We build cabinets for 250 kW variable-speed drives and need a three-phase input line reactor between the mains breaker and each drive.
It limits inrush and harmonics, and it stays in the cabinet for the drive's whole life.

1. Supply: 380 V, 50 Hz, 530 A continuous. At that current each phase drops 2% of the phase voltage, give or take a tenth of that figure.
2. It must keep its inductance at 150% current for one minute.
3. It must survive 13 kA for one second, which is what our breaker lets through.
4. Cabinet air reaches 40 °C. No fan. It may give off at most 400 W.
5. Space, terminals included: 330 mm wide, 280 mm deep, 330 mm high. Mass up to 55 kg.
6. It bolts to four existing M10 floor fixings on 225 mm (width) by 130 mm (depth) centres.
7. Cables arrive at the rear: supply cables above with M20 lugs, drive cables below with M16 lugs. The earth cable has an M8 lug. A terminal must stand 200 N up or down at its lug hole.
8. Insulation from winding to core: 3,000 V for 60 s. Clearance at least 5.5 mm, creepage at least 6.3 mm.
9. A nut dropped while the upper cables are fitted must not fall straight into a winding.
10. Units are exchanged whole with a hoist and two hooks. One hook must be able to carry the whole weight.
11. Volume is 1,000 a year. The aim is a factory cost below 650 euros.
12. The maker is a transformer works. It has no press for shaped laminations, and the tooling money covers one mould.

---

**How much iron and copper fit in 330 mm**

The phase voltage is 380/√3 = 219 V, so 2% is 4.4 V. At 530 A and 50 Hz that asks for about 26 µH a phase.

Three single chokes would be simple to wind, but each needs its own return limb. With the limb I arrive at below, that is 3 × 0.202 m × 0.00252 m² × 7,650 kg/m³ = 11.7 kg more iron. On a unit of about 49 kg that breaks the 55 kg limit. I take one core with three wound limbs, where the balanced fluxes return through each other.

Eight turns on a limb of 36 x 70 mm give a peak flux density of 26 µH × 530 A × √2 / (8 × 0.00252 m²) = 0.97 T. That is 1.45 T at 150% current, or about 1.5 T once the coating between the sheets is counted. A square limb of equal area would be 50 mm wide. Insulation, winding and banding add 40 mm to the limb's width, so with 31 mm of air between coils the three would span 332 mm. The narrow, deep limb gives coils 76 mm wide at a pitch of 107 mm, 290 mm in all.

The cost aim pulls towards aluminium. For equal loss it needs 1.6 times the section, which at the same foil height makes each coil 17 mm wider and the row about 342 mm. A taller foil would bring the row back to 330 mm, but with no slack in the width, longer limbs and longer turns, so I accept the price of copper. I use foil: two foils of 140 x 0.9 mm in hand, 252 mm², at 2.1 A/mm². About 2.8 m of it has 0.27 mΩ when hot, so it loses 530² × 0.00027 = 76 W a coil before eddy loss.

**Gaps that pull with 1 kN**

A gapless core would saturate. One 9 mm gap would set the inductance, but its field bulges out by about its own length, and the foil starts 2.5 mm from the iron. I split it into five gaps of 1.8 mm, each a 1.6 mm spacer of class H epoxy glass with a 0.1 mm glue line on either face. The simple formula gives 22 µH with the glue lines at the yokes included. Fringing should lift that to about 26 µH, which the first unit must prove.

The gapped zone is 113 mm high and centred on the foil, so that the axial forces in a fault nearly cancel. The coil carries a 10 mm cover on top only, so the end blocks differ: 39.4 mm below and 49.4 mm above.

With no press for shaped laminations, every iron piece of the core is a sheared rectangle of grain-oriented steel, stacked and bonded. Only the yokes are pierced. The top yoke is 47 mm high, which leaves 36.5 mm of iron beside a bolt hole. The bottom yoke is 36 mm high and keeps only 25.5 mm there.

At 1 T the gap faces attract each other with B²A/2µ0 = 1 kN, pulsing at 100 Hz. The spacers are the stops. Six pull plates, 36 x 2 mm, tie the yokes together. They are stainless steel 304, since mild steel would bridge the gaps. Their upper holes are slots with 2 mm of travel either way, so the top yoke can seat on the limbs before its bolts are tight. Liners from the same sheet fill the spaces between the plates.

**Air through a coil that has a roof**

Each coil is wound on a former sawn from glass tube. After the fourth turn I leave a duct of 57 x 20 mm at the front and another at the rear, held open by pultruded I sticks. Together they leave about 1,690 mm² for air.

Open tops would cool well, but a dropped nut would fall into a duct. A moulded PPS cover roofs both ducts, and the air leaves sideways beneath it: through two windows of 50 x 8 mm on the left, one of 64 x 8 mm at the rear, and the slit round the limb. This is where the one mould goes. Everything else that insulates is cut from stock or wound from the roll, which suits 1,000 a year and the cost aim.

I estimate 350 W in all and a rise of about 85 K in the middle coil. In 40 °C air that is 125 °C. Ordinary 130 °C laminate would have only 5 K of margin, so all glass parts are ordered as class H, 180 °C.

**Terminals and coil support**

The terminals are half-hard copper, 36 x 5 mm, at 2.9 A/mm². A 4 mm bar would run at 3.7, more than I want in still air. Each is laser-cut and bent with an inside radius of one thickness. Its leg is cold welded across the full width of the foil, the start bar under all the turns and the finish bar over them. A glass band 1.5 mm thick binds the coil, the finish bar and the cover's rim.

I allow 1,500 N up or down on a coil in a fault. Blocks of 18 x 30 mm between coils and yokes carry it at 2.8 MPa. The upper ones press on the covers' 1.5 mm ribs, two under each, at about 18 MPa; PPS-GF40 bears several times that even when hot. An outer coil has a yoke over its window side only, so its one block above and one below sit 29 mm off its axis. The former takes the tilt as a couple of 1,500 × 29/150 = 290 N. A wedge with a taper of 1 in 50 locks it to the limb.

**Bolts that must not close a turn**

Three M8 bolts squeeze each yoke between steel plates. The steel in front and behind is joined under the core for earthing, so even one bare bolt would close a shorted turn round core flux. Each bolt therefore runs in a glass sleeve, with an insulating washer under its head. The nut end stays bare, as one break per bolt is enough.

The feet are 3 mm mild steel angles with slots of 12 x 20 mm for the floor fixings. A 30 x 4 mm link joins them under the core, where it encloses no flux, and an M8 stud is welded to the rear foot. The two top clamps are 40 x 4 mm, each with a lifting slot at one end, on opposite corners.

**Build order**

Bolt the feet, pull plates and liners to the bottom yoke and weld in the link. Bond the limbs up between the pull plates and wrap them with 0.5 mm of aramid paper. Wind each coil on its former, slide the cover under the start bar, band the coil, trim the vents and bond the strip over the cover's notch. Lower the coils onto their blocks and drive the wedges. Press the top yoke down and tighten it, then saw the upper blocks to the measured gap and push them in. Measure the inductance, impregnate the whole unit and test it.

**Against the brief**

1. Voltage drop: 2.0% at the estimated 26 µH; to be tested. Outside 1.8 to 2.2%, or 23.7 to 29 µH, the spacers' thickness must change.
2. Overload: 1.5 T in the limbs at 150%. At the middle bolt hole of the bottom yoke, 0.87 of the limb's flux passes 25.5 mm of iron, about 1.8 T. That is below saturation but close; to be tested. If the inductance sags, the bottom yoke must be made higher.
3. Fault: the bars carry 72 A/mm² and warm by about 35 K in the second. With a first peak of 26 kA, neighbouring upper bars push each other with about 150 N. Strength of the whole unit to be tested.
4. Heat: about 350 W estimated; a heat run must confirm loss and rise. Lasting the drive's whole life isn't shown until that run proves a rise well below the 125 K that class H allows.
5. Size: met, 294 x 248 x 294 mm in a space of 330 x 280 x 330 mm. Mass: about 49 kg, to be weighed.
6. Floor fixings: met, with the slots centred on 225 x 130 mm. The coils overhang all four floor bolts, and the lower clamp bolts end 12 mm from the axis of the front ones, so they need a ring spanner, not a socket.
7. Terminals: lug holes of 21 and 17 mm and the M8 stud, met. 200 N upward on an upper bar acts 99 mm from its leg and gives 132 MPa, against about 180 MPa at yield: met. The cables must still be cleated, as an upward load 100 mm beyond the hole yields the bar at about 135 N. Lugs are tightened against a second spanner.
8. Insulation: bare bars stand 71 mm apart and at least 16 mm from unwrapped steel, so clearance (5.5 mm) and creepage (6.3 mm) are met. Just above the former the start bar passes about 2 mm from a pull plate, and there the limb wrap is the insulation. The 3,000 V is to be tested.
9. Dropped nut: met. The ducts are fully roofed. The notch that lets the cover slide under each upper bar would alone leave an 11 mm wide opening over the solid edge of the winding, where a nut much smaller than M20 could lodge, or work its way into the rear duct. A strip of class H laminate, 20 x 19 x 2 mm, is bonded over it and leaves 1 mm beside the bar. The heat run must be done with the strips fitted. I still ask for a look before switching on.
10. Lifting: 480 N on one ear, 29 mm from the last bolt, gives 13 MPa in the clamp. On one hook the unit hangs askew, and about 100 N then bends the 4 mm plate sideways at roughly 40 MPa, against 235 MPa at yield: met for the clamp. The slots are 24 x 10 mm, and the buyer has yet to say whether his hooks enter them. The slotted pull plates hold by the bolts' grip, so a proof lift must confirm the rest.
11. Cost: not costed. Sheared rectangles, sawn stock and a single mould serve it; copper works against it. It must be costed against the 650 euros before release.
12. Tooling: one mould and no shaped laminations. It is met only if the 41 x 88 mm former tube and the 20 mm I sticks are catalogue sections, which the suppliers must confirm; otherwise a mandrel and a die come on top.

design.py (build123d, millimetres) builds the pieces and their assembly, and ends with product, the parts list, where each made piece names the folder of its shop programs. Its other words: bodies: what moves as one, the first standing still; joins: how the copies of a body hold; order: each copy with the way it comes from, and how far; stands: false if it is held, hung or bolted down; mounted: what a wall, door or bench holds; yearly: how many are made in a year; spec: the ratings, loads, sizes and flows of such a product; tools: tool points with their payload.

FILE: design.py
"""Three-phase input line reactor: 380 V, 530 A, 0.026 mH, class H."""
from build123d import *


VOLTS, AMPS, HZ = 380, 530, 50
# All laminate, tube and pultrusion is ordered as class H (180 C) epoxy glass.
LAMINATE = "G10 laminate"

# Core
PITCH = 107
LIMB_W = 36
STACK = 70
YOKE_L = 2 * PITCH + LIMB_W
CORE_Z = 9
BOTTOM_YOKE_H, TOP_YOKE_H = 36, 47
WINDOW_H = 202
LIMB_Z = CORE_Z + BOTTOM_YOKE_H
TOP_YOKE_Z = LIMB_Z + WINDOW_H
HEIGHT = TOP_YOKE_Z + TOP_YOKE_H

# Frame
PULL_T, PULL_L = 2, HEIGHT - CORE_Z  # pull plates; the liners between them come from the same sheet
PULL_SLOT_L = 14.5  # lets the top yoke seat on limbs that are up to 2 high or low
LINER_PLAY = 0.5
LINER_L = PITCH - LIMB_W - 2 * LINER_PLAY
FRAME_Y = STACK / 2 + PULL_T
CLAMP_H, CLAMP_T, EAR = 40, 4, 22
EAR_SLOT_L, EAR_SLOT_W, EAR_SLOT_X = 24, 10, (YOKE_L + EAR) / 2
FOOT_T, FOOT_FLANGE, FOOT_H = 3, 50, LIMB_Z
MOUNT_X, MOUNT_Y = 225, 130  # centres of the four floor bolts M10
FOOT_SLOT_L, FOOT_SLOT_W, FOOT_SLOT_Y = 20, 12, MOUNT_Y / 2 - FRAME_Y
LOW_BOLT_Z, TOP_BOLT_Z = FOOT_H / 2, HEIGHT - CLAMP_H / 2
BOLT_HOLE = 10.5  # passes the sleeve
LINK_W, LINK_L, LINK_T, LINK_Z = 30, 2 * FRAME_Y, 4, 4  # earth link between the feet

# Insulation
WRAP_T = 0.5
WRAP_W, WRAP_Y = LIMB_W + 2 * WRAP_T, FRAME_Y + WRAP_T
FORMER_T, FORMER_R, FORMER_PLAY = 1.5, 2, 0.5
FORMER_W = WRAP_W + 2 * (FORMER_PLAY + FORMER_T)
SLEEVE_D, SLEEVE_WALL, SLEEVE_PLAY = 10, 0.8, 0.5
BOTTOM_SLEEVE_L, TOP_SLEEVE_L = (2 * (FRAME_Y + plate - SLEEVE_PLAY) for plate in (FOOT_T, CLAMP_T))
INSULATOR_D, INSULATOR_WALL, INSULATOR_T = 16, 3.8, 3.2

# Coils
COIL_W, COIL_D, COIL_H, COIL_R = 76, 173, 160, 18
COIL_LIFT = (WINDOW_H - COIL_H) / 2
COIL_Z = LIMB_Z + COIL_LIFT
TURNS, FOILS, FOIL_W, FOIL_T, PAPER_T = 8, 2, 140, 0.9, 0.2
BUILD = TURNS * (FOILS * FOIL_T + PAPER_T)
MARGIN = 5  # aramid edge strips, as thick as the foils and wound in beside them, make both ends solid
WINDING_H = FOIL_W + 2 * MARGIN
BAND_T = 1.5  # outer wrap of glass banding tape
UNDER_WRAP = (COIL_W - 2 * BAND_T, COIL_D - 2 * BAND_T, COIL_R - BAND_T)
COVER_EYE_W, COVER_EYE_D, COVER_EYE_R = 41, 83, 0.5
COVER_H, COVER_T, COVER_PLAY = COIL_H - WINDING_H, 2, 0.5
RIB_T, RIB_X, RIB_PITCH, DRAFT = 1.5, 26, 6, 0.5
VENT_H, REAR_VENT_W, SIDE_VENT_W, SIDE_VENT_Y = COVER_H - COVER_T, 64, 50, 43
PRESSURE_W, PRESSURE_D = 18, 30  # blocks between coils and yokes
PRESSURE_X = (COIL_W - PRESSURE_W) / 2

# Limbs: five gaps give 0.026 mH; they are centred on the foil, against eddy loss and axial force
BLOCKS, BLOCK_H = 4, 26
SPACER_T, GLUE = 1.6, 0.1  # a glue line lies on each face of a spacer and at each yoke
GAP = SPACER_T + 2 * GLUE
GAPPED_H = BLOCKS * (BLOCK_H + GAP) + GAP
END_BLOCK_H = COIL_LIFT + (WINDING_H - GAPPED_H) / 2 - GLUE
TOP_BLOCK_H = WINDOW_H - GAPPED_H - END_BLOCK_H - 2 * GLUE

# Terminal bars
BAR_W, BAR_T = 36, 5  # the thinnest stock bar that carries the current, at 2.9 A/mm2
START_LEG, FINISH_LEG = BAR_T + COIL_H - MARGIN, BAR_T + WINDING_H - MARGIN  # across the whole foil
START_Y = WRAP_Y + FORMER_T
FINISH_Y = COIL_D / 2 - BAND_T - BAR_T  # banded onto the last turn
START_TONGUE, FINISH_TONGUE = 122, 64
START_HOLE, FINISH_HOLE = 21, 17  # ISO 273 fine, for lug bolts M20 and M16
HOLE_FROM_TIP = 18
NOTCH_Y = START_Y + 2 * BAR_T + COVER_PLAY  # the cover clears the start bar's bend
STRIP_W, STRIP_L, STRIP_T = (COIL_W - BAR_W) / 2 - 2 * COVER_PLAY, 20, 2  # closes the notch beside the start bar
STRIP_X, STRIP_Y = (STRIP_W - COIL_W) / 2, NOTCH_Y - BAR_T - COVER_PLAY

# Wedges take as much room at the front as the two bars at the rear, so that both ducts are alike
WEDGE_ROOM = 2 * BAR_T
WEDGE_W, WEDGE_L, WEDGE_Z, WEDGE_TIP, WEDGE_SLOPE = 20, 125, 30, 1, 1 / 50
BED_TIP = WEDGE_ROOM - WEDGE_TIP - WEDGE_SLOPE * (WINDING_H - WEDGE_Z)
FORMER_D, FORMER_Y = 2 * START_Y + WEDGE_ROOM, -WEDGE_ROOM / 2

# Ducts after the fourth turn, front and rear
DUCT_W, DUCT_R = FORMER_W + BUILD, COIL_R - BAND_T - BUILD / 2
DUCT_D = FINISH_Y - START_Y - BAR_T - BUILD
DUCT_YS = (BAND_T + (BUILD + DUCT_D - COIL_D) / 2, FINISH_Y - (BUILD + DUCT_D) / 2)
STICK_W, STICK_WEB, STICK_X = 10, 3, 15

# Fasteners M8
THREAD_D, THREAD_PITCH, HEX_AF = 8, 1.25, 13
BOLT_L, HEAD_H, NUT_H, HEX_CHAMFER = 100, 5.3, 6.8, 1
WASHER_BORE, WASHER_D, WASHER_T = 8.4, 16, 1.6
SPRING_D, SPRING_B, SPRING_T, SPRING_SPLIT = 14.8, 3, 2, 0.5
PAD_BORE, PAD_D, PAD_T = 10.5, 20, 2  # clears the stud's flange and seats the earth lug on the bare foot
STUD_L, STUD_FLANGE_D, STUD_FLANGE_H, STUD_X = 20, 9, 1, -PITCH / 2  # earth stud

UP = (Align.CENTER, Align.CENTER, Align.MIN)
FROM_EDGE = (Align.CENTER, Align.MIN)


def slab(length, width, height):
    with BuildPart() as part:
        Box(length, width, height, align=UP)
    return part.part


def tube(diameter, wall, length):
    with BuildPart() as part:
        Cylinder(diameter / 2, length, align=UP)
        Hole(diameter / 2 - wall)
    return part.part


def plate(width, length):
    with BuildPart() as part:
        Box(width, length, PULL_T, align=(*FROM_EDGE, Align.MIN))
    return part.part


def ramp(tip):
    """Thin end at the origin, rising along x."""
    with BuildPart() as part:
        with BuildSketch(Plane.XZ):
            Polygon((0, 0), (WEDGE_L, 0), (WEDGE_L, tip + WEDGE_SLOPE * WEDGE_L), (0, tip), align=None)
        extrude(amount=WEDGE_W / 2, both=True)
    return part.part


def vents():
    """Plan of the air outlets under the cover; with the slit round the limb they are as large as the ducts."""
    with BuildSketch() as sketch:
        Rectangle(REAR_VENT_W, COIL_D, align=FROM_EDGE)
        with Locations((-COIL_W / 2, 0)), GridLocations(0, 2 * SIDE_VENT_Y, 1, 2):
            Rectangle(BUILD, SIDE_VENT_W)
    return sketch.sketch


def yoke(height, bolt_height):
    with BuildPart() as part:
        with BuildSketch(Plane.XZ):
            Rectangle(YOKE_L, height, align=FROM_EDGE)
            with Locations((0, bolt_height)), GridLocations(PITCH, 0, 3, 1):
                Circle(BOLT_HOLE / 2, mode=Mode.SUBTRACT)
        extrude(amount=STACK / 2, both=True)
    return part.part


def bent_angle(width, flange, upright, thickness):
    """Heel on the x axis, flange along y, upright along z."""
    with BuildPart() as part:
        with BuildSketch(Plane.YZ) as section:
            Rectangle(flange, thickness, align=Align.MIN)
            Rectangle(thickness, upright, align=Align.MIN)
            for corner, radius in (((0, 0), 2 * thickness), ((thickness, thickness), thickness)):
                fillet(section.vertices().sort_by_distance(corner)[0], radius)  # a radius that the brake can bend
        extrude(amount=width / 2, both=True)
    return part.part


def terminal_bar(tongue, leg, hole):
    with BuildPart() as part:
        add(bent_angle(BAR_W, tongue, leg, BAR_T))
        with Locations((0, tongue - HOLE_FROM_TIP)):
            Hole(hole / 2)
    return part.part


def hexagon(height):
    with BuildPart() as part:
        with BuildSketch():
            outline = RegularPolygon(HEX_AF / 2, 6, major_radius=False, rotation=30, mode=Mode.PRIVATE)
            Circle(outline.radius + 0.1)
        extrude(amount=height)
        chamfer(part.edges().filter_by(GeomType.CIRCLE), HEX_CHAMFER)
        extrude(outline, amount=height, mode=Mode.INTERSECT)
    return part.part


def make_bottom_yoke():
    return yoke(BOTTOM_YOKE_H, LOW_BOLT_Z - CORE_Z)


def make_top_yoke():
    return yoke(TOP_YOKE_H, TOP_BOLT_Z - TOP_YOKE_Z)


def make_limb_block():
    return slab(LIMB_W, STACK, BLOCK_H)


def make_end_block():
    return slab(LIMB_W, STACK, END_BLOCK_H)


def make_top_block():
    return slab(LIMB_W, STACK, TOP_BLOCK_H)


def make_gap_spacer():
    return slab(LIMB_W, STACK, SPACER_T)


def make_bottom_liner():
    return plate(LINER_L, BOTTOM_YOKE_H)


def make_top_liner():
    return plate(LINER_L, TOP_YOKE_H)


def make_pull_plate():
    """Ties the yokes together; non-magnetic, so that it doesn't bridge the gaps."""
    with BuildPart() as part:
        add(plate(LIMB_W, PULL_L))
        with BuildSketch():
            with Locations((0, LOW_BOLT_Z - CORE_Z)):
                Circle(BOLT_HOLE / 2)
            with Locations((0, TOP_BOLT_Z - CORE_Z)):
                SlotOverall(PULL_SLOT_L, BOLT_HOLE, rotation=90)
        extrude(amount=PULL_T, mode=Mode.SUBTRACT)
    return part.part


def make_top_clamp():
    with BuildPart() as part:
        with BuildSketch():
            with Locations((EAR / 2, 0)):
                Rectangle(YOKE_L + EAR, CLAMP_H)
            with GridLocations(PITCH, 0, 3, 1):
                Circle(BOLT_HOLE / 2, mode=Mode.SUBTRACT)
            with Locations((EAR_SLOT_X, 0)):  # lifting slot
                SlotOverall(EAR_SLOT_L, EAR_SLOT_W, rotation=90, mode=Mode.SUBTRACT)
        extrude(amount=CLAMP_T)
    return part.part


def make_foot():
    with BuildPart() as part:
        add(bent_angle(YOKE_L, FOOT_FLANGE, FOOT_H, FOOT_T))
        with BuildSketch():
            with Locations((0, FOOT_SLOT_Y)), GridLocations(MOUNT_X, 0, 2, 1):
                SlotOverall(FOOT_SLOT_L, FOOT_SLOT_W, rotation=90)
        extrude(amount=FOOT_T, mode=Mode.SUBTRACT)
        with BuildSketch(Plane.XZ):
            with Locations((0, LOW_BOLT_Z)), GridLocations(PITCH, 0, 3, 1):
                Circle(BOLT_HOLE / 2)
        extrude(amount=-FOOT_T, mode=Mode.SUBTRACT)
    return part.part


def make_earth_link():
    """Bonds the feet under the core, where it closes no turn round any flux."""
    return slab(LINK_W, LINK_L, LINK_T)


def make_limb_wrap():
    with BuildPart() as part:
        with BuildSketch():
            RectangleRounded(WRAP_W, 2 * WRAP_Y, WRAP_T)
            Rectangle(LIMB_W, 2 * FRAME_Y, mode=Mode.SUBTRACT)
        extrude(amount=WINDOW_H)
    return part.part


def make_former():
    """The tube on which the foil is wound, and its insulation to earth."""
    with BuildPart() as part:
        with BuildSketch(), Locations((0, FORMER_Y)):
            RectangleRounded(FORMER_W, FORMER_D, FORMER_R)
            RectangleRounded(FORMER_W - 2 * FORMER_T, FORMER_D - 2 * FORMER_T, FORMER_R - FORMER_T, mode=Mode.SUBTRACT)
        extrude(amount=WINDING_H)
    return part.part


def make_wedge():
    return ramp(WEDGE_TIP)


def make_wedge_bed():
    return ramp(BED_TIP)


def make_pressure_block():
    """Blocks a coil against a yoke; the former, wedged on the limb, keeps the outer coils from tilting."""
    return slab(PRESSURE_W, PRESSURE_D, COIL_LIFT)


def make_start_bar():
    return terminal_bar(START_TONGUE, START_LEG, START_HOLE)


def make_finish_bar():
    return terminal_bar(FINISH_TONGUE, FINISH_LEG, FINISH_HOLE)


START_ON_COIL = Pos(0, START_Y, COIL_H + BAR_T) * Rot(Y=180)
FINISH_ON_COIL = Pos(0, FINISH_Y, -BAR_T)


def make_coil():
    """The room that foil and paper fill, with two air ducts; paper packs out the turns beside each bar."""
    with BuildPart() as part:
        with BuildSketch():
            RectangleRounded(*UNDER_WRAP)
            with Locations((0, FORMER_Y)):
                RectangleRounded(FORMER_W, FORMER_D, FORMER_R, mode=Mode.SUBTRACT)
            with Locations([(0, y) for y in DUCT_YS]):
                RectangleRounded(DUCT_W, DUCT_D, DUCT_R, mode=Mode.SUBTRACT)
        extrude(amount=WINDING_H)
        add([START_ON_COIL * make_start_bar(), FINISH_ON_COIL * make_finish_bar()], mode=Mode.SUBTRACT)
    return part.part


def stick_outline():
    flange, web, depth = STICK_W / 2, STICK_WEB / 2, DUCT_D / 2
    quarter = [(flange, depth), (flange, depth - STICK_WEB), (web, depth - flange)]
    half = quarter + [(x, -y) for x, y in reversed(quarter)]
    return half + [(-x, -y) for x, y in half]


def make_duct_stick():
    """An I section that holds the duct open."""
    with BuildPart() as part:
        with BuildSketch():
            Polygon(*stick_outline())
        extrude(amount=WINDING_H)
    return part.part


def make_coil_cover():
    """The coil's closed top: it stands on the winding by rim and ribs, between which the duct air leaves."""
    with BuildPart() as part:
        with BuildSketch(Plane.XY.offset(VENT_H)):
            RectangleRounded(*UNDER_WRAP)
            RectangleRounded(COVER_EYE_W, COVER_EYE_D, COVER_EYE_R, mode=Mode.SUBTRACT)
            with Locations((BAR_W / 2 + COVER_PLAY, NOTCH_Y)):  # it slides sideways under the start bar
                Rectangle(COIL_W, 2 * (BAR_T + COVER_PLAY), align=Align.MAX, mode=Mode.SUBTRACT)
        extrude(amount=COVER_T)
        with BuildSketch(Plane.XY.offset(VENT_H)):
            RectangleRounded(*UNDER_WRAP)
            offset(amount=-COVER_T, mode=Mode.SUBTRACT)
            add(vents(), mode=Mode.SUBTRACT)
            with GridLocations(2 * RIB_X, 0, 2, 1), GridLocations(RIB_PITCH, 0, 2, 1):  # under the pressure blocks
                Rectangle(RIB_T, PRESSURE_D)
            with Locations((-STICK_X, NOTCH_Y), (STICK_X, NOTCH_Y)):  # under the start bar
                Rectangle(RIB_T, COIL_D / 2 - BAND_T - NOTCH_Y, align=FROM_EDGE)
        extrude(amount=-VENT_H, taper=DRAFT)
    return part.part


def make_notch_strip():
    """Keeps small nuts out of the notch through which the cover slid under the start bar."""
    return slab(STRIP_W, STRIP_L, STRIP_T)


def make_outer_wrap():
    """A cured hoop that braces the finish bar over its whole leg and binds the cover."""
    with BuildPart() as part:
        with BuildSketch():
            RectangleRounded(COIL_W, COIL_D, COIL_R)
            RectangleRounded(*UNDER_WRAP, mode=Mode.SUBTRACT)
        extrude(amount=COIL_H)
        Box(BAR_W, COIL_D, BAR_T, align=(*FROM_EDGE, Align.MIN), mode=Mode.SUBTRACT)  # passes the finish bar
        with BuildSketch(Plane.XY.offset(WINDING_H)):
            add(vents())
        extrude(amount=VENT_H, mode=Mode.SUBTRACT)
    return part.part


def make_bottom_sleeve():
    return tube(SLEEVE_D, SLEEVE_WALL, BOTTOM_SLEEVE_L)


def make_top_sleeve():
    return tube(SLEEVE_D, SLEEVE_WALL, TOP_SLEEVE_L)


def make_insulating_washer():
    return tube(INSULATOR_D, INSULATOR_WALL, INSULATOR_T)


def make_washer():
    return tube(WASHER_D, (WASHER_D - WASHER_BORE) / 2, WASHER_T)


def make_earth_washer():
    return tube(PAD_D, (PAD_D - PAD_BORE) / 2, PAD_T)


def make_spring_washer():
    with BuildPart() as part:
        add(tube(SPRING_D, SPRING_B, SPRING_T))
        with Locations(Pos(SPRING_D / 2, 0, SPRING_T / 2) * Rot(X=30)):
            Box(SPRING_D / 2, SPRING_SPLIT, 4 * SPRING_T, mode=Mode.SUBTRACT)
    return part.part


def make_bolt():
    with BuildPart() as part:
        Cylinder(THREAD_D / 2, BOLT_L, align=(Align.CENTER, Align.CENTER, Align.MAX))
        chamfer(part.edges().sort_by(Axis.Z)[0], THREAD_PITCH / 2)
        add(hexagon(HEAD_H))
    return part.part


def make_nut():
    with BuildPart() as part:
        add(hexagon(NUT_H))
        Hole(THREAD_D / 2)
    return part.part


def make_earth_stud():
    with BuildPart() as part:
        Cylinder(STUD_FLANGE_D / 2, STUD_FLANGE_H, align=UP)
        Cylinder(THREAD_D / 2, STUD_L, align=UP)
        chamfer(part.edges().sort_by(Axis.Z)[-1], THREAD_PITCH / 2)
    return part.part


if __name__ == "__main__":
    block, end_block, top_block, spacer = make_limb_block(), make_end_block(), make_top_block(), make_gap_spacer()
    bottom_liner, top_liner, foot, clamp = make_bottom_liner(), make_top_liner(), make_foot(), make_top_clamp()
    limb_wrap, former, wedge, bed = make_limb_wrap(), make_former(), make_wedge(), make_wedge_bed()
    pull_plate, stick, cover, pressure_block = make_pull_plate(), make_duct_stick(), make_coil_cover(), make_pressure_block()
    coil, outer_wrap, start_bar, finish_bar = make_coil(), make_outer_wrap(), make_start_bar(), make_finish_bar()
    bottom_sleeve, top_sleeve, insulator = make_bottom_sleeve(), make_top_sleeve(), make_insulating_washer()
    strip = make_notch_strip()
    bolt, nut, washer, spring_washer = make_bolt(), make_nut(), make_washer(), make_spring_washer()

    sides = [Rot(Z=0), Rot(Z=180)]  # front, rear
    limbs = [Pos(X=k * PITCH) for k in (-1, 0, 1)]
    windows = [Pos(X=k * PITCH / 2) for k in (-1, 1)]
    coils = [limb * Pos(Z=COIL_Z) for limb in limbs]
    gaps = [LIMB_Z + GLUE + END_BLOCK_H + k * (BLOCK_H + GAP) for k in range(BLOCKS + 1)]
    faces = [side * Pos(Y=-STACK / 2) * Rot(X=90) for side in sides]
    coil_sides = [window * side * Pos(X=PRESSURE_X - PITCH / 2) for window in windows for side in sides]

    # Bolts 1 to 3 are the lower row. Nuts are at the front; all six heads are insulated, so that no bolt closes a turn.
    rows = [(LOW_BOLT_Z, FRAME_Y + FOOT_T), (TOP_BOLT_Z, FRAME_Y + CLAMP_T)]
    head_seats = [limb * Pos(0, y, z) * Rot(X=-90) for z, y in rows for limb in limbs]
    nut_seats = [limb * Pos(0, -y, z) * Rot(X=90) for z, y in rows for limb in limbs]
    earth = Pos(STUD_X, MOUNT_Y / 2, FOOT_T)
    earth_seat = earth * Pos(Z=PAD_T)

    assembly = Compound(children=[
        Pos(Z=CORE_Z) * make_bottom_yoke(),  # Bottom yoke-1
        Pos(Z=TOP_YOKE_Z) * make_top_yoke(),  # Top yoke-1
        *[limb * Pos(Z=LIMB_Z + GLUE) * end_block for limb in limbs],  # End block
        *[limb * Pos(Z=z + GAP) * block for limb in limbs for z in gaps[:-1]],  # Limb block
        *[limb * Pos(Z=gaps[-1] + GAP) * top_block for limb in limbs],  # Top block
        *[limb * Pos(Z=z + GLUE) * spacer for limb in limbs for z in gaps],  # Gap spacer
        *[limb * Pos(Z=CORE_Z) * face * pull_plate for face in faces for limb in limbs],  # Pull plate
        *[window * Pos(Z=CORE_Z) * face * bottom_liner for face in faces for window in windows],  # Bottom liner
        *[window * Pos(Z=TOP_YOKE_Z) * face * top_liner for face in faces for window in windows],  # Top liner
        *[side * Pos(Y=-FRAME_Y) * Rot(Z=180) * foot for side in sides],  # Foot
        *[side * Pos(0, -FRAME_Y, TOP_BOLT_Z) * Rot(X=90) * clamp for side in sides],  # Top clamp
        *[limb * Pos(Z=LIMB_Z) * limb_wrap for limb in limbs],  # Limb wrap
        *[place * former for place in coils],  # Former
        *[place * Pos(0, -WRAP_Y - WEDGE_ROOM, WINDING_H) * Rot(-90, 0, 90) * bed for place in coils],  # Wedge bed
        *[place * Pos(0, -WRAP_Y, WEDGE_Z) * Rot(90, 0, 90) * wedge for place in coils],  # Wedge
        *[spot * Pos(Z=z) * pressure_block for z in (LIMB_Z, COIL_Z + COIL_H) for spot in coil_sides],  # Pressure block
        *[place * coil for place in coils],  # Coil
        *[place * Pos(x, y) * stick for place in coils for x in (-STICK_X, STICK_X) for y in DUCT_YS],  # Duct stick
        *[place * Pos(Z=WINDING_H) * cover for place in coils],  # Coil cover
        *[place * outer_wrap for place in coils],  # Outer wrap
        *[place * Pos(STRIP_X, STRIP_Y, COIL_H) * strip for place in coils],  # Notch strip
        *[place * START_ON_COIL * start_bar for place in coils],  # Start bar
        *[place * FINISH_ON_COIL * finish_bar for place in coils],  # Finish bar
        *[limb * Pos(0, BOTTOM_SLEEVE_L / 2, LOW_BOLT_Z) * Rot(X=90) * bottom_sleeve for limb in limbs],  # Bottom sleeve
        *[limb * Pos(0, TOP_SLEEVE_L / 2, TOP_BOLT_Z) * Rot(X=90) * top_sleeve for limb in limbs],  # Top sleeve
        *[seat * insulator for seat in head_seats],  # Insulating washer
        *[seat * washer for seat in nut_seats],  # Washer
        *[seat * Pos(Z=INSULATOR_T) * washer for seat in head_seats],  # Washer
        *[seat * Pos(Z=INSULATOR_T + WASHER_T) * spring_washer for seat in head_seats],  # Spring washer
        *[seat * Pos(Z=INSULATOR_T + WASHER_T + SPRING_T) * bolt for seat in head_seats],  # Bolt
        *[seat * Pos(Z=WASHER_T) * nut for seat in nut_seats],  # Nut
        Pos(STUD_X, 0, LINK_Z) * make_earth_link(),  # Earth link-1
        earth * make_earth_stud(),  # Earth stud-1
        earth * make_earth_washer(),  # Earth washer-1
        earth_seat * washer,  # Washer-13
        earth_seat * Pos(Z=WASHER_T) * spring_washer,  # Spring washer-7
        earth_seat * Pos(Z=WASHER_T + SPRING_T) * nut,  # Nut-7
    ])


def copies(name, *numbers):
    return [f"{name}-{n}" for n in numbers]


def put(names, way, travel):
    return {"put": names, "from": way, "travel": travel}


ABOVE, BELOW, FRONT, REAR, RIGHT = [0, 0, 1], [0, 0, -1], [0, -1, 0], [0, 1, 0], [1, 0, 0]
PHASES = (1, 2, 3)
PRESSED_BY = {1: [1], 2: [2, 3], 3: [4]}  # the lower pressure blocks of each coil; the upper ones count on from 5
BLACK, BROWN, EPOXY = "#1a1a1a paint", "#7d5235 paint", "#b9c48a plastic"


def column(n):
    """The spacers and blocks of limb n, from below."""
    names = [f"Gap spacer-{(n - 1) * (BLOCKS + 1) + 1}"]
    for k in range(1, BLOCKS + 1):
        names += [f"Limb block-{(n - 1) * BLOCKS + k}", f"Gap spacer-{(n - 1) * (BLOCKS + 1) + k + 1}"]
    return [f"End block-{n}", *names, f"Top block-{n}"]


def sticks(n):
    return copies("Duct stick", *range(4 * n - 3, 4 * n + 1))


def phase_joins(n):
    """Glue is the epoxy in the gaps and under the notch strips, and the impregnating resin."""
    core = ["Bottom yoke-1", *column(n), "Top yoke-1"]
    blocks = column(n)[::2]
    return [
        *[[lower, upper, "glue"] for lower, upper in zip(core, core[1:])],
        *[[f"Limb wrap-{n}", other, "glue"] for other in (*copies("Pull plate", n, n + 3), *blocks)],
        *[[f"Coil-{n}", other, "glue"] for other in (f"Former-{n}", f"Coil cover-{n}", *sticks(n))],
        *[[f"Outer wrap-{n}", f"{other}-{n}", "glue"] for other in ("Coil", "Coil cover", "Finish bar")],
        *[[f"Former-{n}", f"{other}-{n}", "glue"] for other in ("Limb wrap", "Wedge bed", "Start bar")],
        *[[f"Wedge-{n}", f"{other}-{n}", "glue"] for other in ("Limb wrap", "Wedge bed")],
        *[[f"Pressure block-{k}", other, "glue"] for k in PRESSED_BY[n] for other in ("Bottom yoke-1", f"Coil-{n}")],
        *[[f"Pressure block-{k + 4}", other, "glue"] for k in PRESSED_BY[n] for other in ("Top yoke-1", f"Coil cover-{n}")],
        [f"Start bar-{n}", f"Coil cover-{n}", "glue"],
        *[[f"Notch strip-{n}", f"{other}-{n}", "glue"] for other in ("Coil cover", "Outer wrap")],
        # Cold pressure welds, which leave no bead and keep the bars hard
        [f"Start bar-{n}", f"Coil-{n}", "weld"],
        [f"Finish bar-{n}", f"Coil-{n}", "weld"],
    ]


def limb_steps(n):
    return [*[put([name], ABOVE, HEIGHT) for name in column(n)], {"put": [f"Limb wrap-{n}"], "in_place": "wound"}]


def coil_steps(n):
    return [
        {"group": f"coil {n}", "steps": [
            {"put": [f"Start bar-{n}"]},
            {"put": [f"Coil-{n}"], "in_place": "wound"},  # on a mandrel that holds the start bar
            put([f"Finish bar-{n}"], REAR, 20),
            put([f"Former-{n}", *sticks(n)], BELOW, WINDOW_H),
            put([f"Coil cover-{n}"], RIGHT, COIL_W),
            {"put": [f"Outer wrap-{n}"], "in_place": "wound"},
            put([f"Notch strip-{n}"], ABOVE, 20),
            put([f"Wedge bed-{n}"], BELOW, WINDOW_H),
        ]},
        put([f"@coil {n}"], ABOVE, HEIGHT),
        put([f"Wedge-{n}"], ABOVE, HEIGHT),  # it slides in loose, and is tapped tight with a flat drift
    ]


product = {
    "name": "Three-phase input line reactor",
    "yearly": 1000,
    "pieces": {  # resin and enamel go on the assembled unit, but are listed with each piece
        "Bottom yoke": {"folder": "bottom_yoke", "material": "grain-oriented electrical steel", "finish": BLACK},
        "Top yoke": {"folder": "top_yoke", "material": "grain-oriented electrical steel", "finish": BLACK},
        "Limb block": {"folder": "limb_block", "material": "grain-oriented electrical steel", "finish": "steel"},
        "End block": {"folder": "end_block", "material": "grain-oriented electrical steel", "finish": "steel"},
        "Top block": {"folder": "top_block", "material": "grain-oriented electrical steel", "finish": "steel"},
        "Gap spacer": {"folder": "gap_spacer", "material": LAMINATE, "finish": EPOXY},
        "Pull plate": {"folder": "pull_plate", "material": "stainless steel 304", "finish": BLACK},
        "Bottom liner": {"folder": "bottom_liner", "material": "stainless steel 304", "finish": BLACK},
        "Top liner": {"folder": "top_liner", "material": "stainless steel 304", "finish": BLACK},
        "Foot": {"folder": "foot", "material": "mild steel S235", "finish": BLACK},
        "Top clamp": {"folder": "top_clamp", "material": "mild steel S235", "finish": BLACK},
        "Earth link": {"folder": "earth_link", "material": "mild steel S235", "finish": BLACK},
        "Limb wrap": {"folder": "limb_wrap", "material": "insulation winding", "finish": BLACK},
        "Former": {"folder": "former", "material": "filament-wound GRP", "finish": "#5a3c26 plastic"},
        "Wedge": {"folder": "wedge", "material": LAMINATE, "finish": "#1a1a1a plastic"},
        "Wedge bed": {"folder": "wedge_bed", "material": LAMINATE, "finish": "#1a1a1a plastic"},
        "Pressure block": {"folder": "pressure_block", "material": LAMINATE, "finish": BLACK},
        "Coil": {"folder": "coil", "material": "copper winding", "finish": BROWN},
        "Duct stick": {"folder": "duct_stick", "material": "pultruded GRP", "finish": "#d9d2b8 plastic"},
        "Coil cover": {"folder": "coil_cover", "material": "PPS-GF40", "finish": "#7d5235 plastic"},
        "Outer wrap": {"folder": "outer_wrap", "material": "insulation winding", "finish": BROWN},
        "Notch strip": {"folder": "notch_strip", "material": LAMINATE, "finish": BROWN},
        # The bars are half hard, R240. Under each pad the face for the lug is tinned and kept free of resin
        "Start bar": {"folder": "start_bar", "material": "copper ETP", "finish": "copper"},
        "Finish bar": {"folder": "finish_bar", "material": "copper ETP", "finish": "copper"},
        "Bottom sleeve": {"folder": "bottom_sleeve", "material": "filament-wound GRP", "finish": EPOXY},
        "Top sleeve": {"folder": "top_sleeve", "material": "filament-wound GRP", "finish": EPOXY},
        "Insulating washer": {"folder": "insulating_washer", "material": LAMINATE, "finish": EPOXY},
        "Bolt": {"bought": f"ISO4017 M8x{BOLT_L}"},
        "Nut": {"bought": "ISO4032 M8"},
        "Washer": {"bought": "ISO7089 M8"},
        "Earth washer": {"bought": "ISO7089 M10"},
        "Spring washer": {"bought": "spring lock washer M8, DIN 127 B, 8.1 x 14.8 x 2",
                          "material": "zinc steel", "finish": "zinc steel", "grams": 1.6},
        "Earth stud": {"bought": "weld stud M8 x 20, ISO 13918 PT, steel 4.8, copper plated",
                       "material": "mild steel S235", "finish": "copper plated steel", "grams": 6.6,
                       "threads": [{"male": True, "d": THREAD_D, "pitch": THREAD_PITCH, "from": [0, 0, 2], "to": [0, 0, STUD_L]}]},
    },
    "bodies": {"frame": ["Bottom yoke-1"]},
    "joins": [
        ["Earth stud-1", "Foot-2", "weld"],  # stud weld
        *[["Earth link-1", name, "weld"] for name in copies("Foot", 1, 2)],  # fillets from below
        *[[liner, "Bottom yoke-1", "glue"] for liner in copies("Bottom liner", 1, 2, 3, 4)],
        *[[liner, "Top yoke-1", "glue"] for liner in copies("Top liner", 1, 2, 3, 4)],
        *[join for n in PHASES for join in phase_joins(n)],
    ],
    "order": [
        {"put": ["Foot-2"]},
        put(["Earth stud-1"], ABOVE, 30),
        put(copies("Pull plate", 4, 5, 6), FRONT, 20),
        put(copies("Bottom liner", 3, 4), FRONT, 20),
        put(["Bottom yoke-1"], FRONT, 20),
        put(copies("Bottom sleeve", 1, 2, 3), FRONT, BOLT_L),
        put(copies("Pull plate", 1, 2, 3), FRONT, 20),
        put(copies("Bottom liner", 1, 2), FRONT, 20),
        put(["Foot-1"], FRONT, 20),
        put(copies("Insulating washer", 1, 2, 3), REAR, 20),
        put(copies("Washer", 7, 8, 9), REAR, 20),
        put(copies("Spring washer", 1, 2, 3), REAR, 20),
        put(copies("Bolt", 1, 2, 3), REAR, BOLT_L + 50),
        put(copies("Washer", 1, 2, 3), FRONT, 20),
        put(copies("Nut", 1, 2, 3), FRONT, 20),
        put(["Earth link-1"], BELOW, 20),  # cut to fit once the lower nuts are tight
        put(["Earth washer-1"], ABOVE, 30),
        put(["Washer-13"], ABOVE, 30),
        put(["Spring washer-7"], ABOVE, 30),
        put(["Nut-7"], ABOVE, 30),
        *[step for n in PHASES for step in limb_steps(n)],
        put(copies("Pressure block", 1, 2, 3, 4), ABOVE, HEIGHT),
        *[step for n in PHASES for step in coil_steps(n)],
        put(["Top yoke-1"], ABOVE, 60),  # pressed down while the upper nuts are tightened
        put(copies("Top sleeve", 1, 2, 3), FRONT, BOLT_L),
        put(copies("Top liner", 1, 2, 3, 4), ABOVE, 60),
        put(["Top clamp-1"], FRONT, 20),
        put(["Top clamp-2"], REAR, 20),
        put(copies("Insulating washer", 4, 5, 6), REAR, 20),
        put(copies("Washer", 10, 11, 12), REAR, 20),
        put(copies("Spring washer", 4, 5, 6), REAR, 20),
        put(copies("Bolt", 4, 5, 6), REAR, BOLT_L + 50),
        put(copies("Washer", 4, 5, 6), FRONT, 20),
        put(copies("Nut", 4, 5, 6), FRONT, 20),
        put(copies("Pressure block", 5, 6, 7, 8), FRONT, COIL_D),  # sawn to the measured gap, pushed in tight
    ],
    "stands": False,  # bolted to the cabinet floor
    "mounted": copies("Foot", 1, 2),
    "spec": {  # the middle coil rises by about 85 K, of the 125 that class H allows
        "volts": VOLTS, "amps": AMPS, "hz": HZ, "ka": 13, "watts_lost": 350, "cooling": "AN", "ip": 0,
        "size": [YOKE_L + 2 * EAR, FRAME_Y + FOOT_FLANGE + START_Y + START_TONGUE, HEIGHT], "grams": 45000,
        # The bars are flat pads with the hole of a lug of this size
        "mates": [*[[bar, "lug M20"] for bar in copies("Start bar", *PHASES)],
                  *[[bar, "lug M16"] for bar in copies("Finish bar", *PHASES)],
                  *[[name, f"holes {MOUNT_X}"] for name in copies("Foot", 1, 2)],  # two slots in each foot
                  ["Earth stud-1", "stud M8"]],
        "loads": [
            {"on": "Top clamp-1", "newtons": 460, "way": ABOVE,
             "at": [EAR_SLOT_X, -FRAME_Y - CLAMP_T / 2, TOP_BOLT_Z + EAR_SLOT_L / 2]},
            {"on": "Start bar-2", "newtons": 150, "way": RIGHT,  # the fault current's push between phases
             "at": [0, START_Y + START_TONGUE / 2, COIL_Z + COIL_H + BAR_T]},
            {"on": "Start bar-3", "newtons": 200, "way": BELOW,  # a fitter leans on the lug
             "at": [PITCH, START_Y + START_TONGUE - HOLE_FROM_TIP, COIL_Z + COIL_H + BAR_T]},
            {"on": "Finish bar-3", "newtons": 200, "way": BELOW,
             "at": [PITCH, FINISH_Y + FINISH_TONGUE - HOLE_FROM_TIP, COIL_Z]},
            *[{"on": "Coil-1", "newtons": 1500, "way": way} for way in (ABOVE, BELOW)],  # a fault, or a shock of 20 g
        ],
        "swap": {"pull": ABOVE, "grip": "Top clamp-1", "live": False, "tools": True},
    },
}
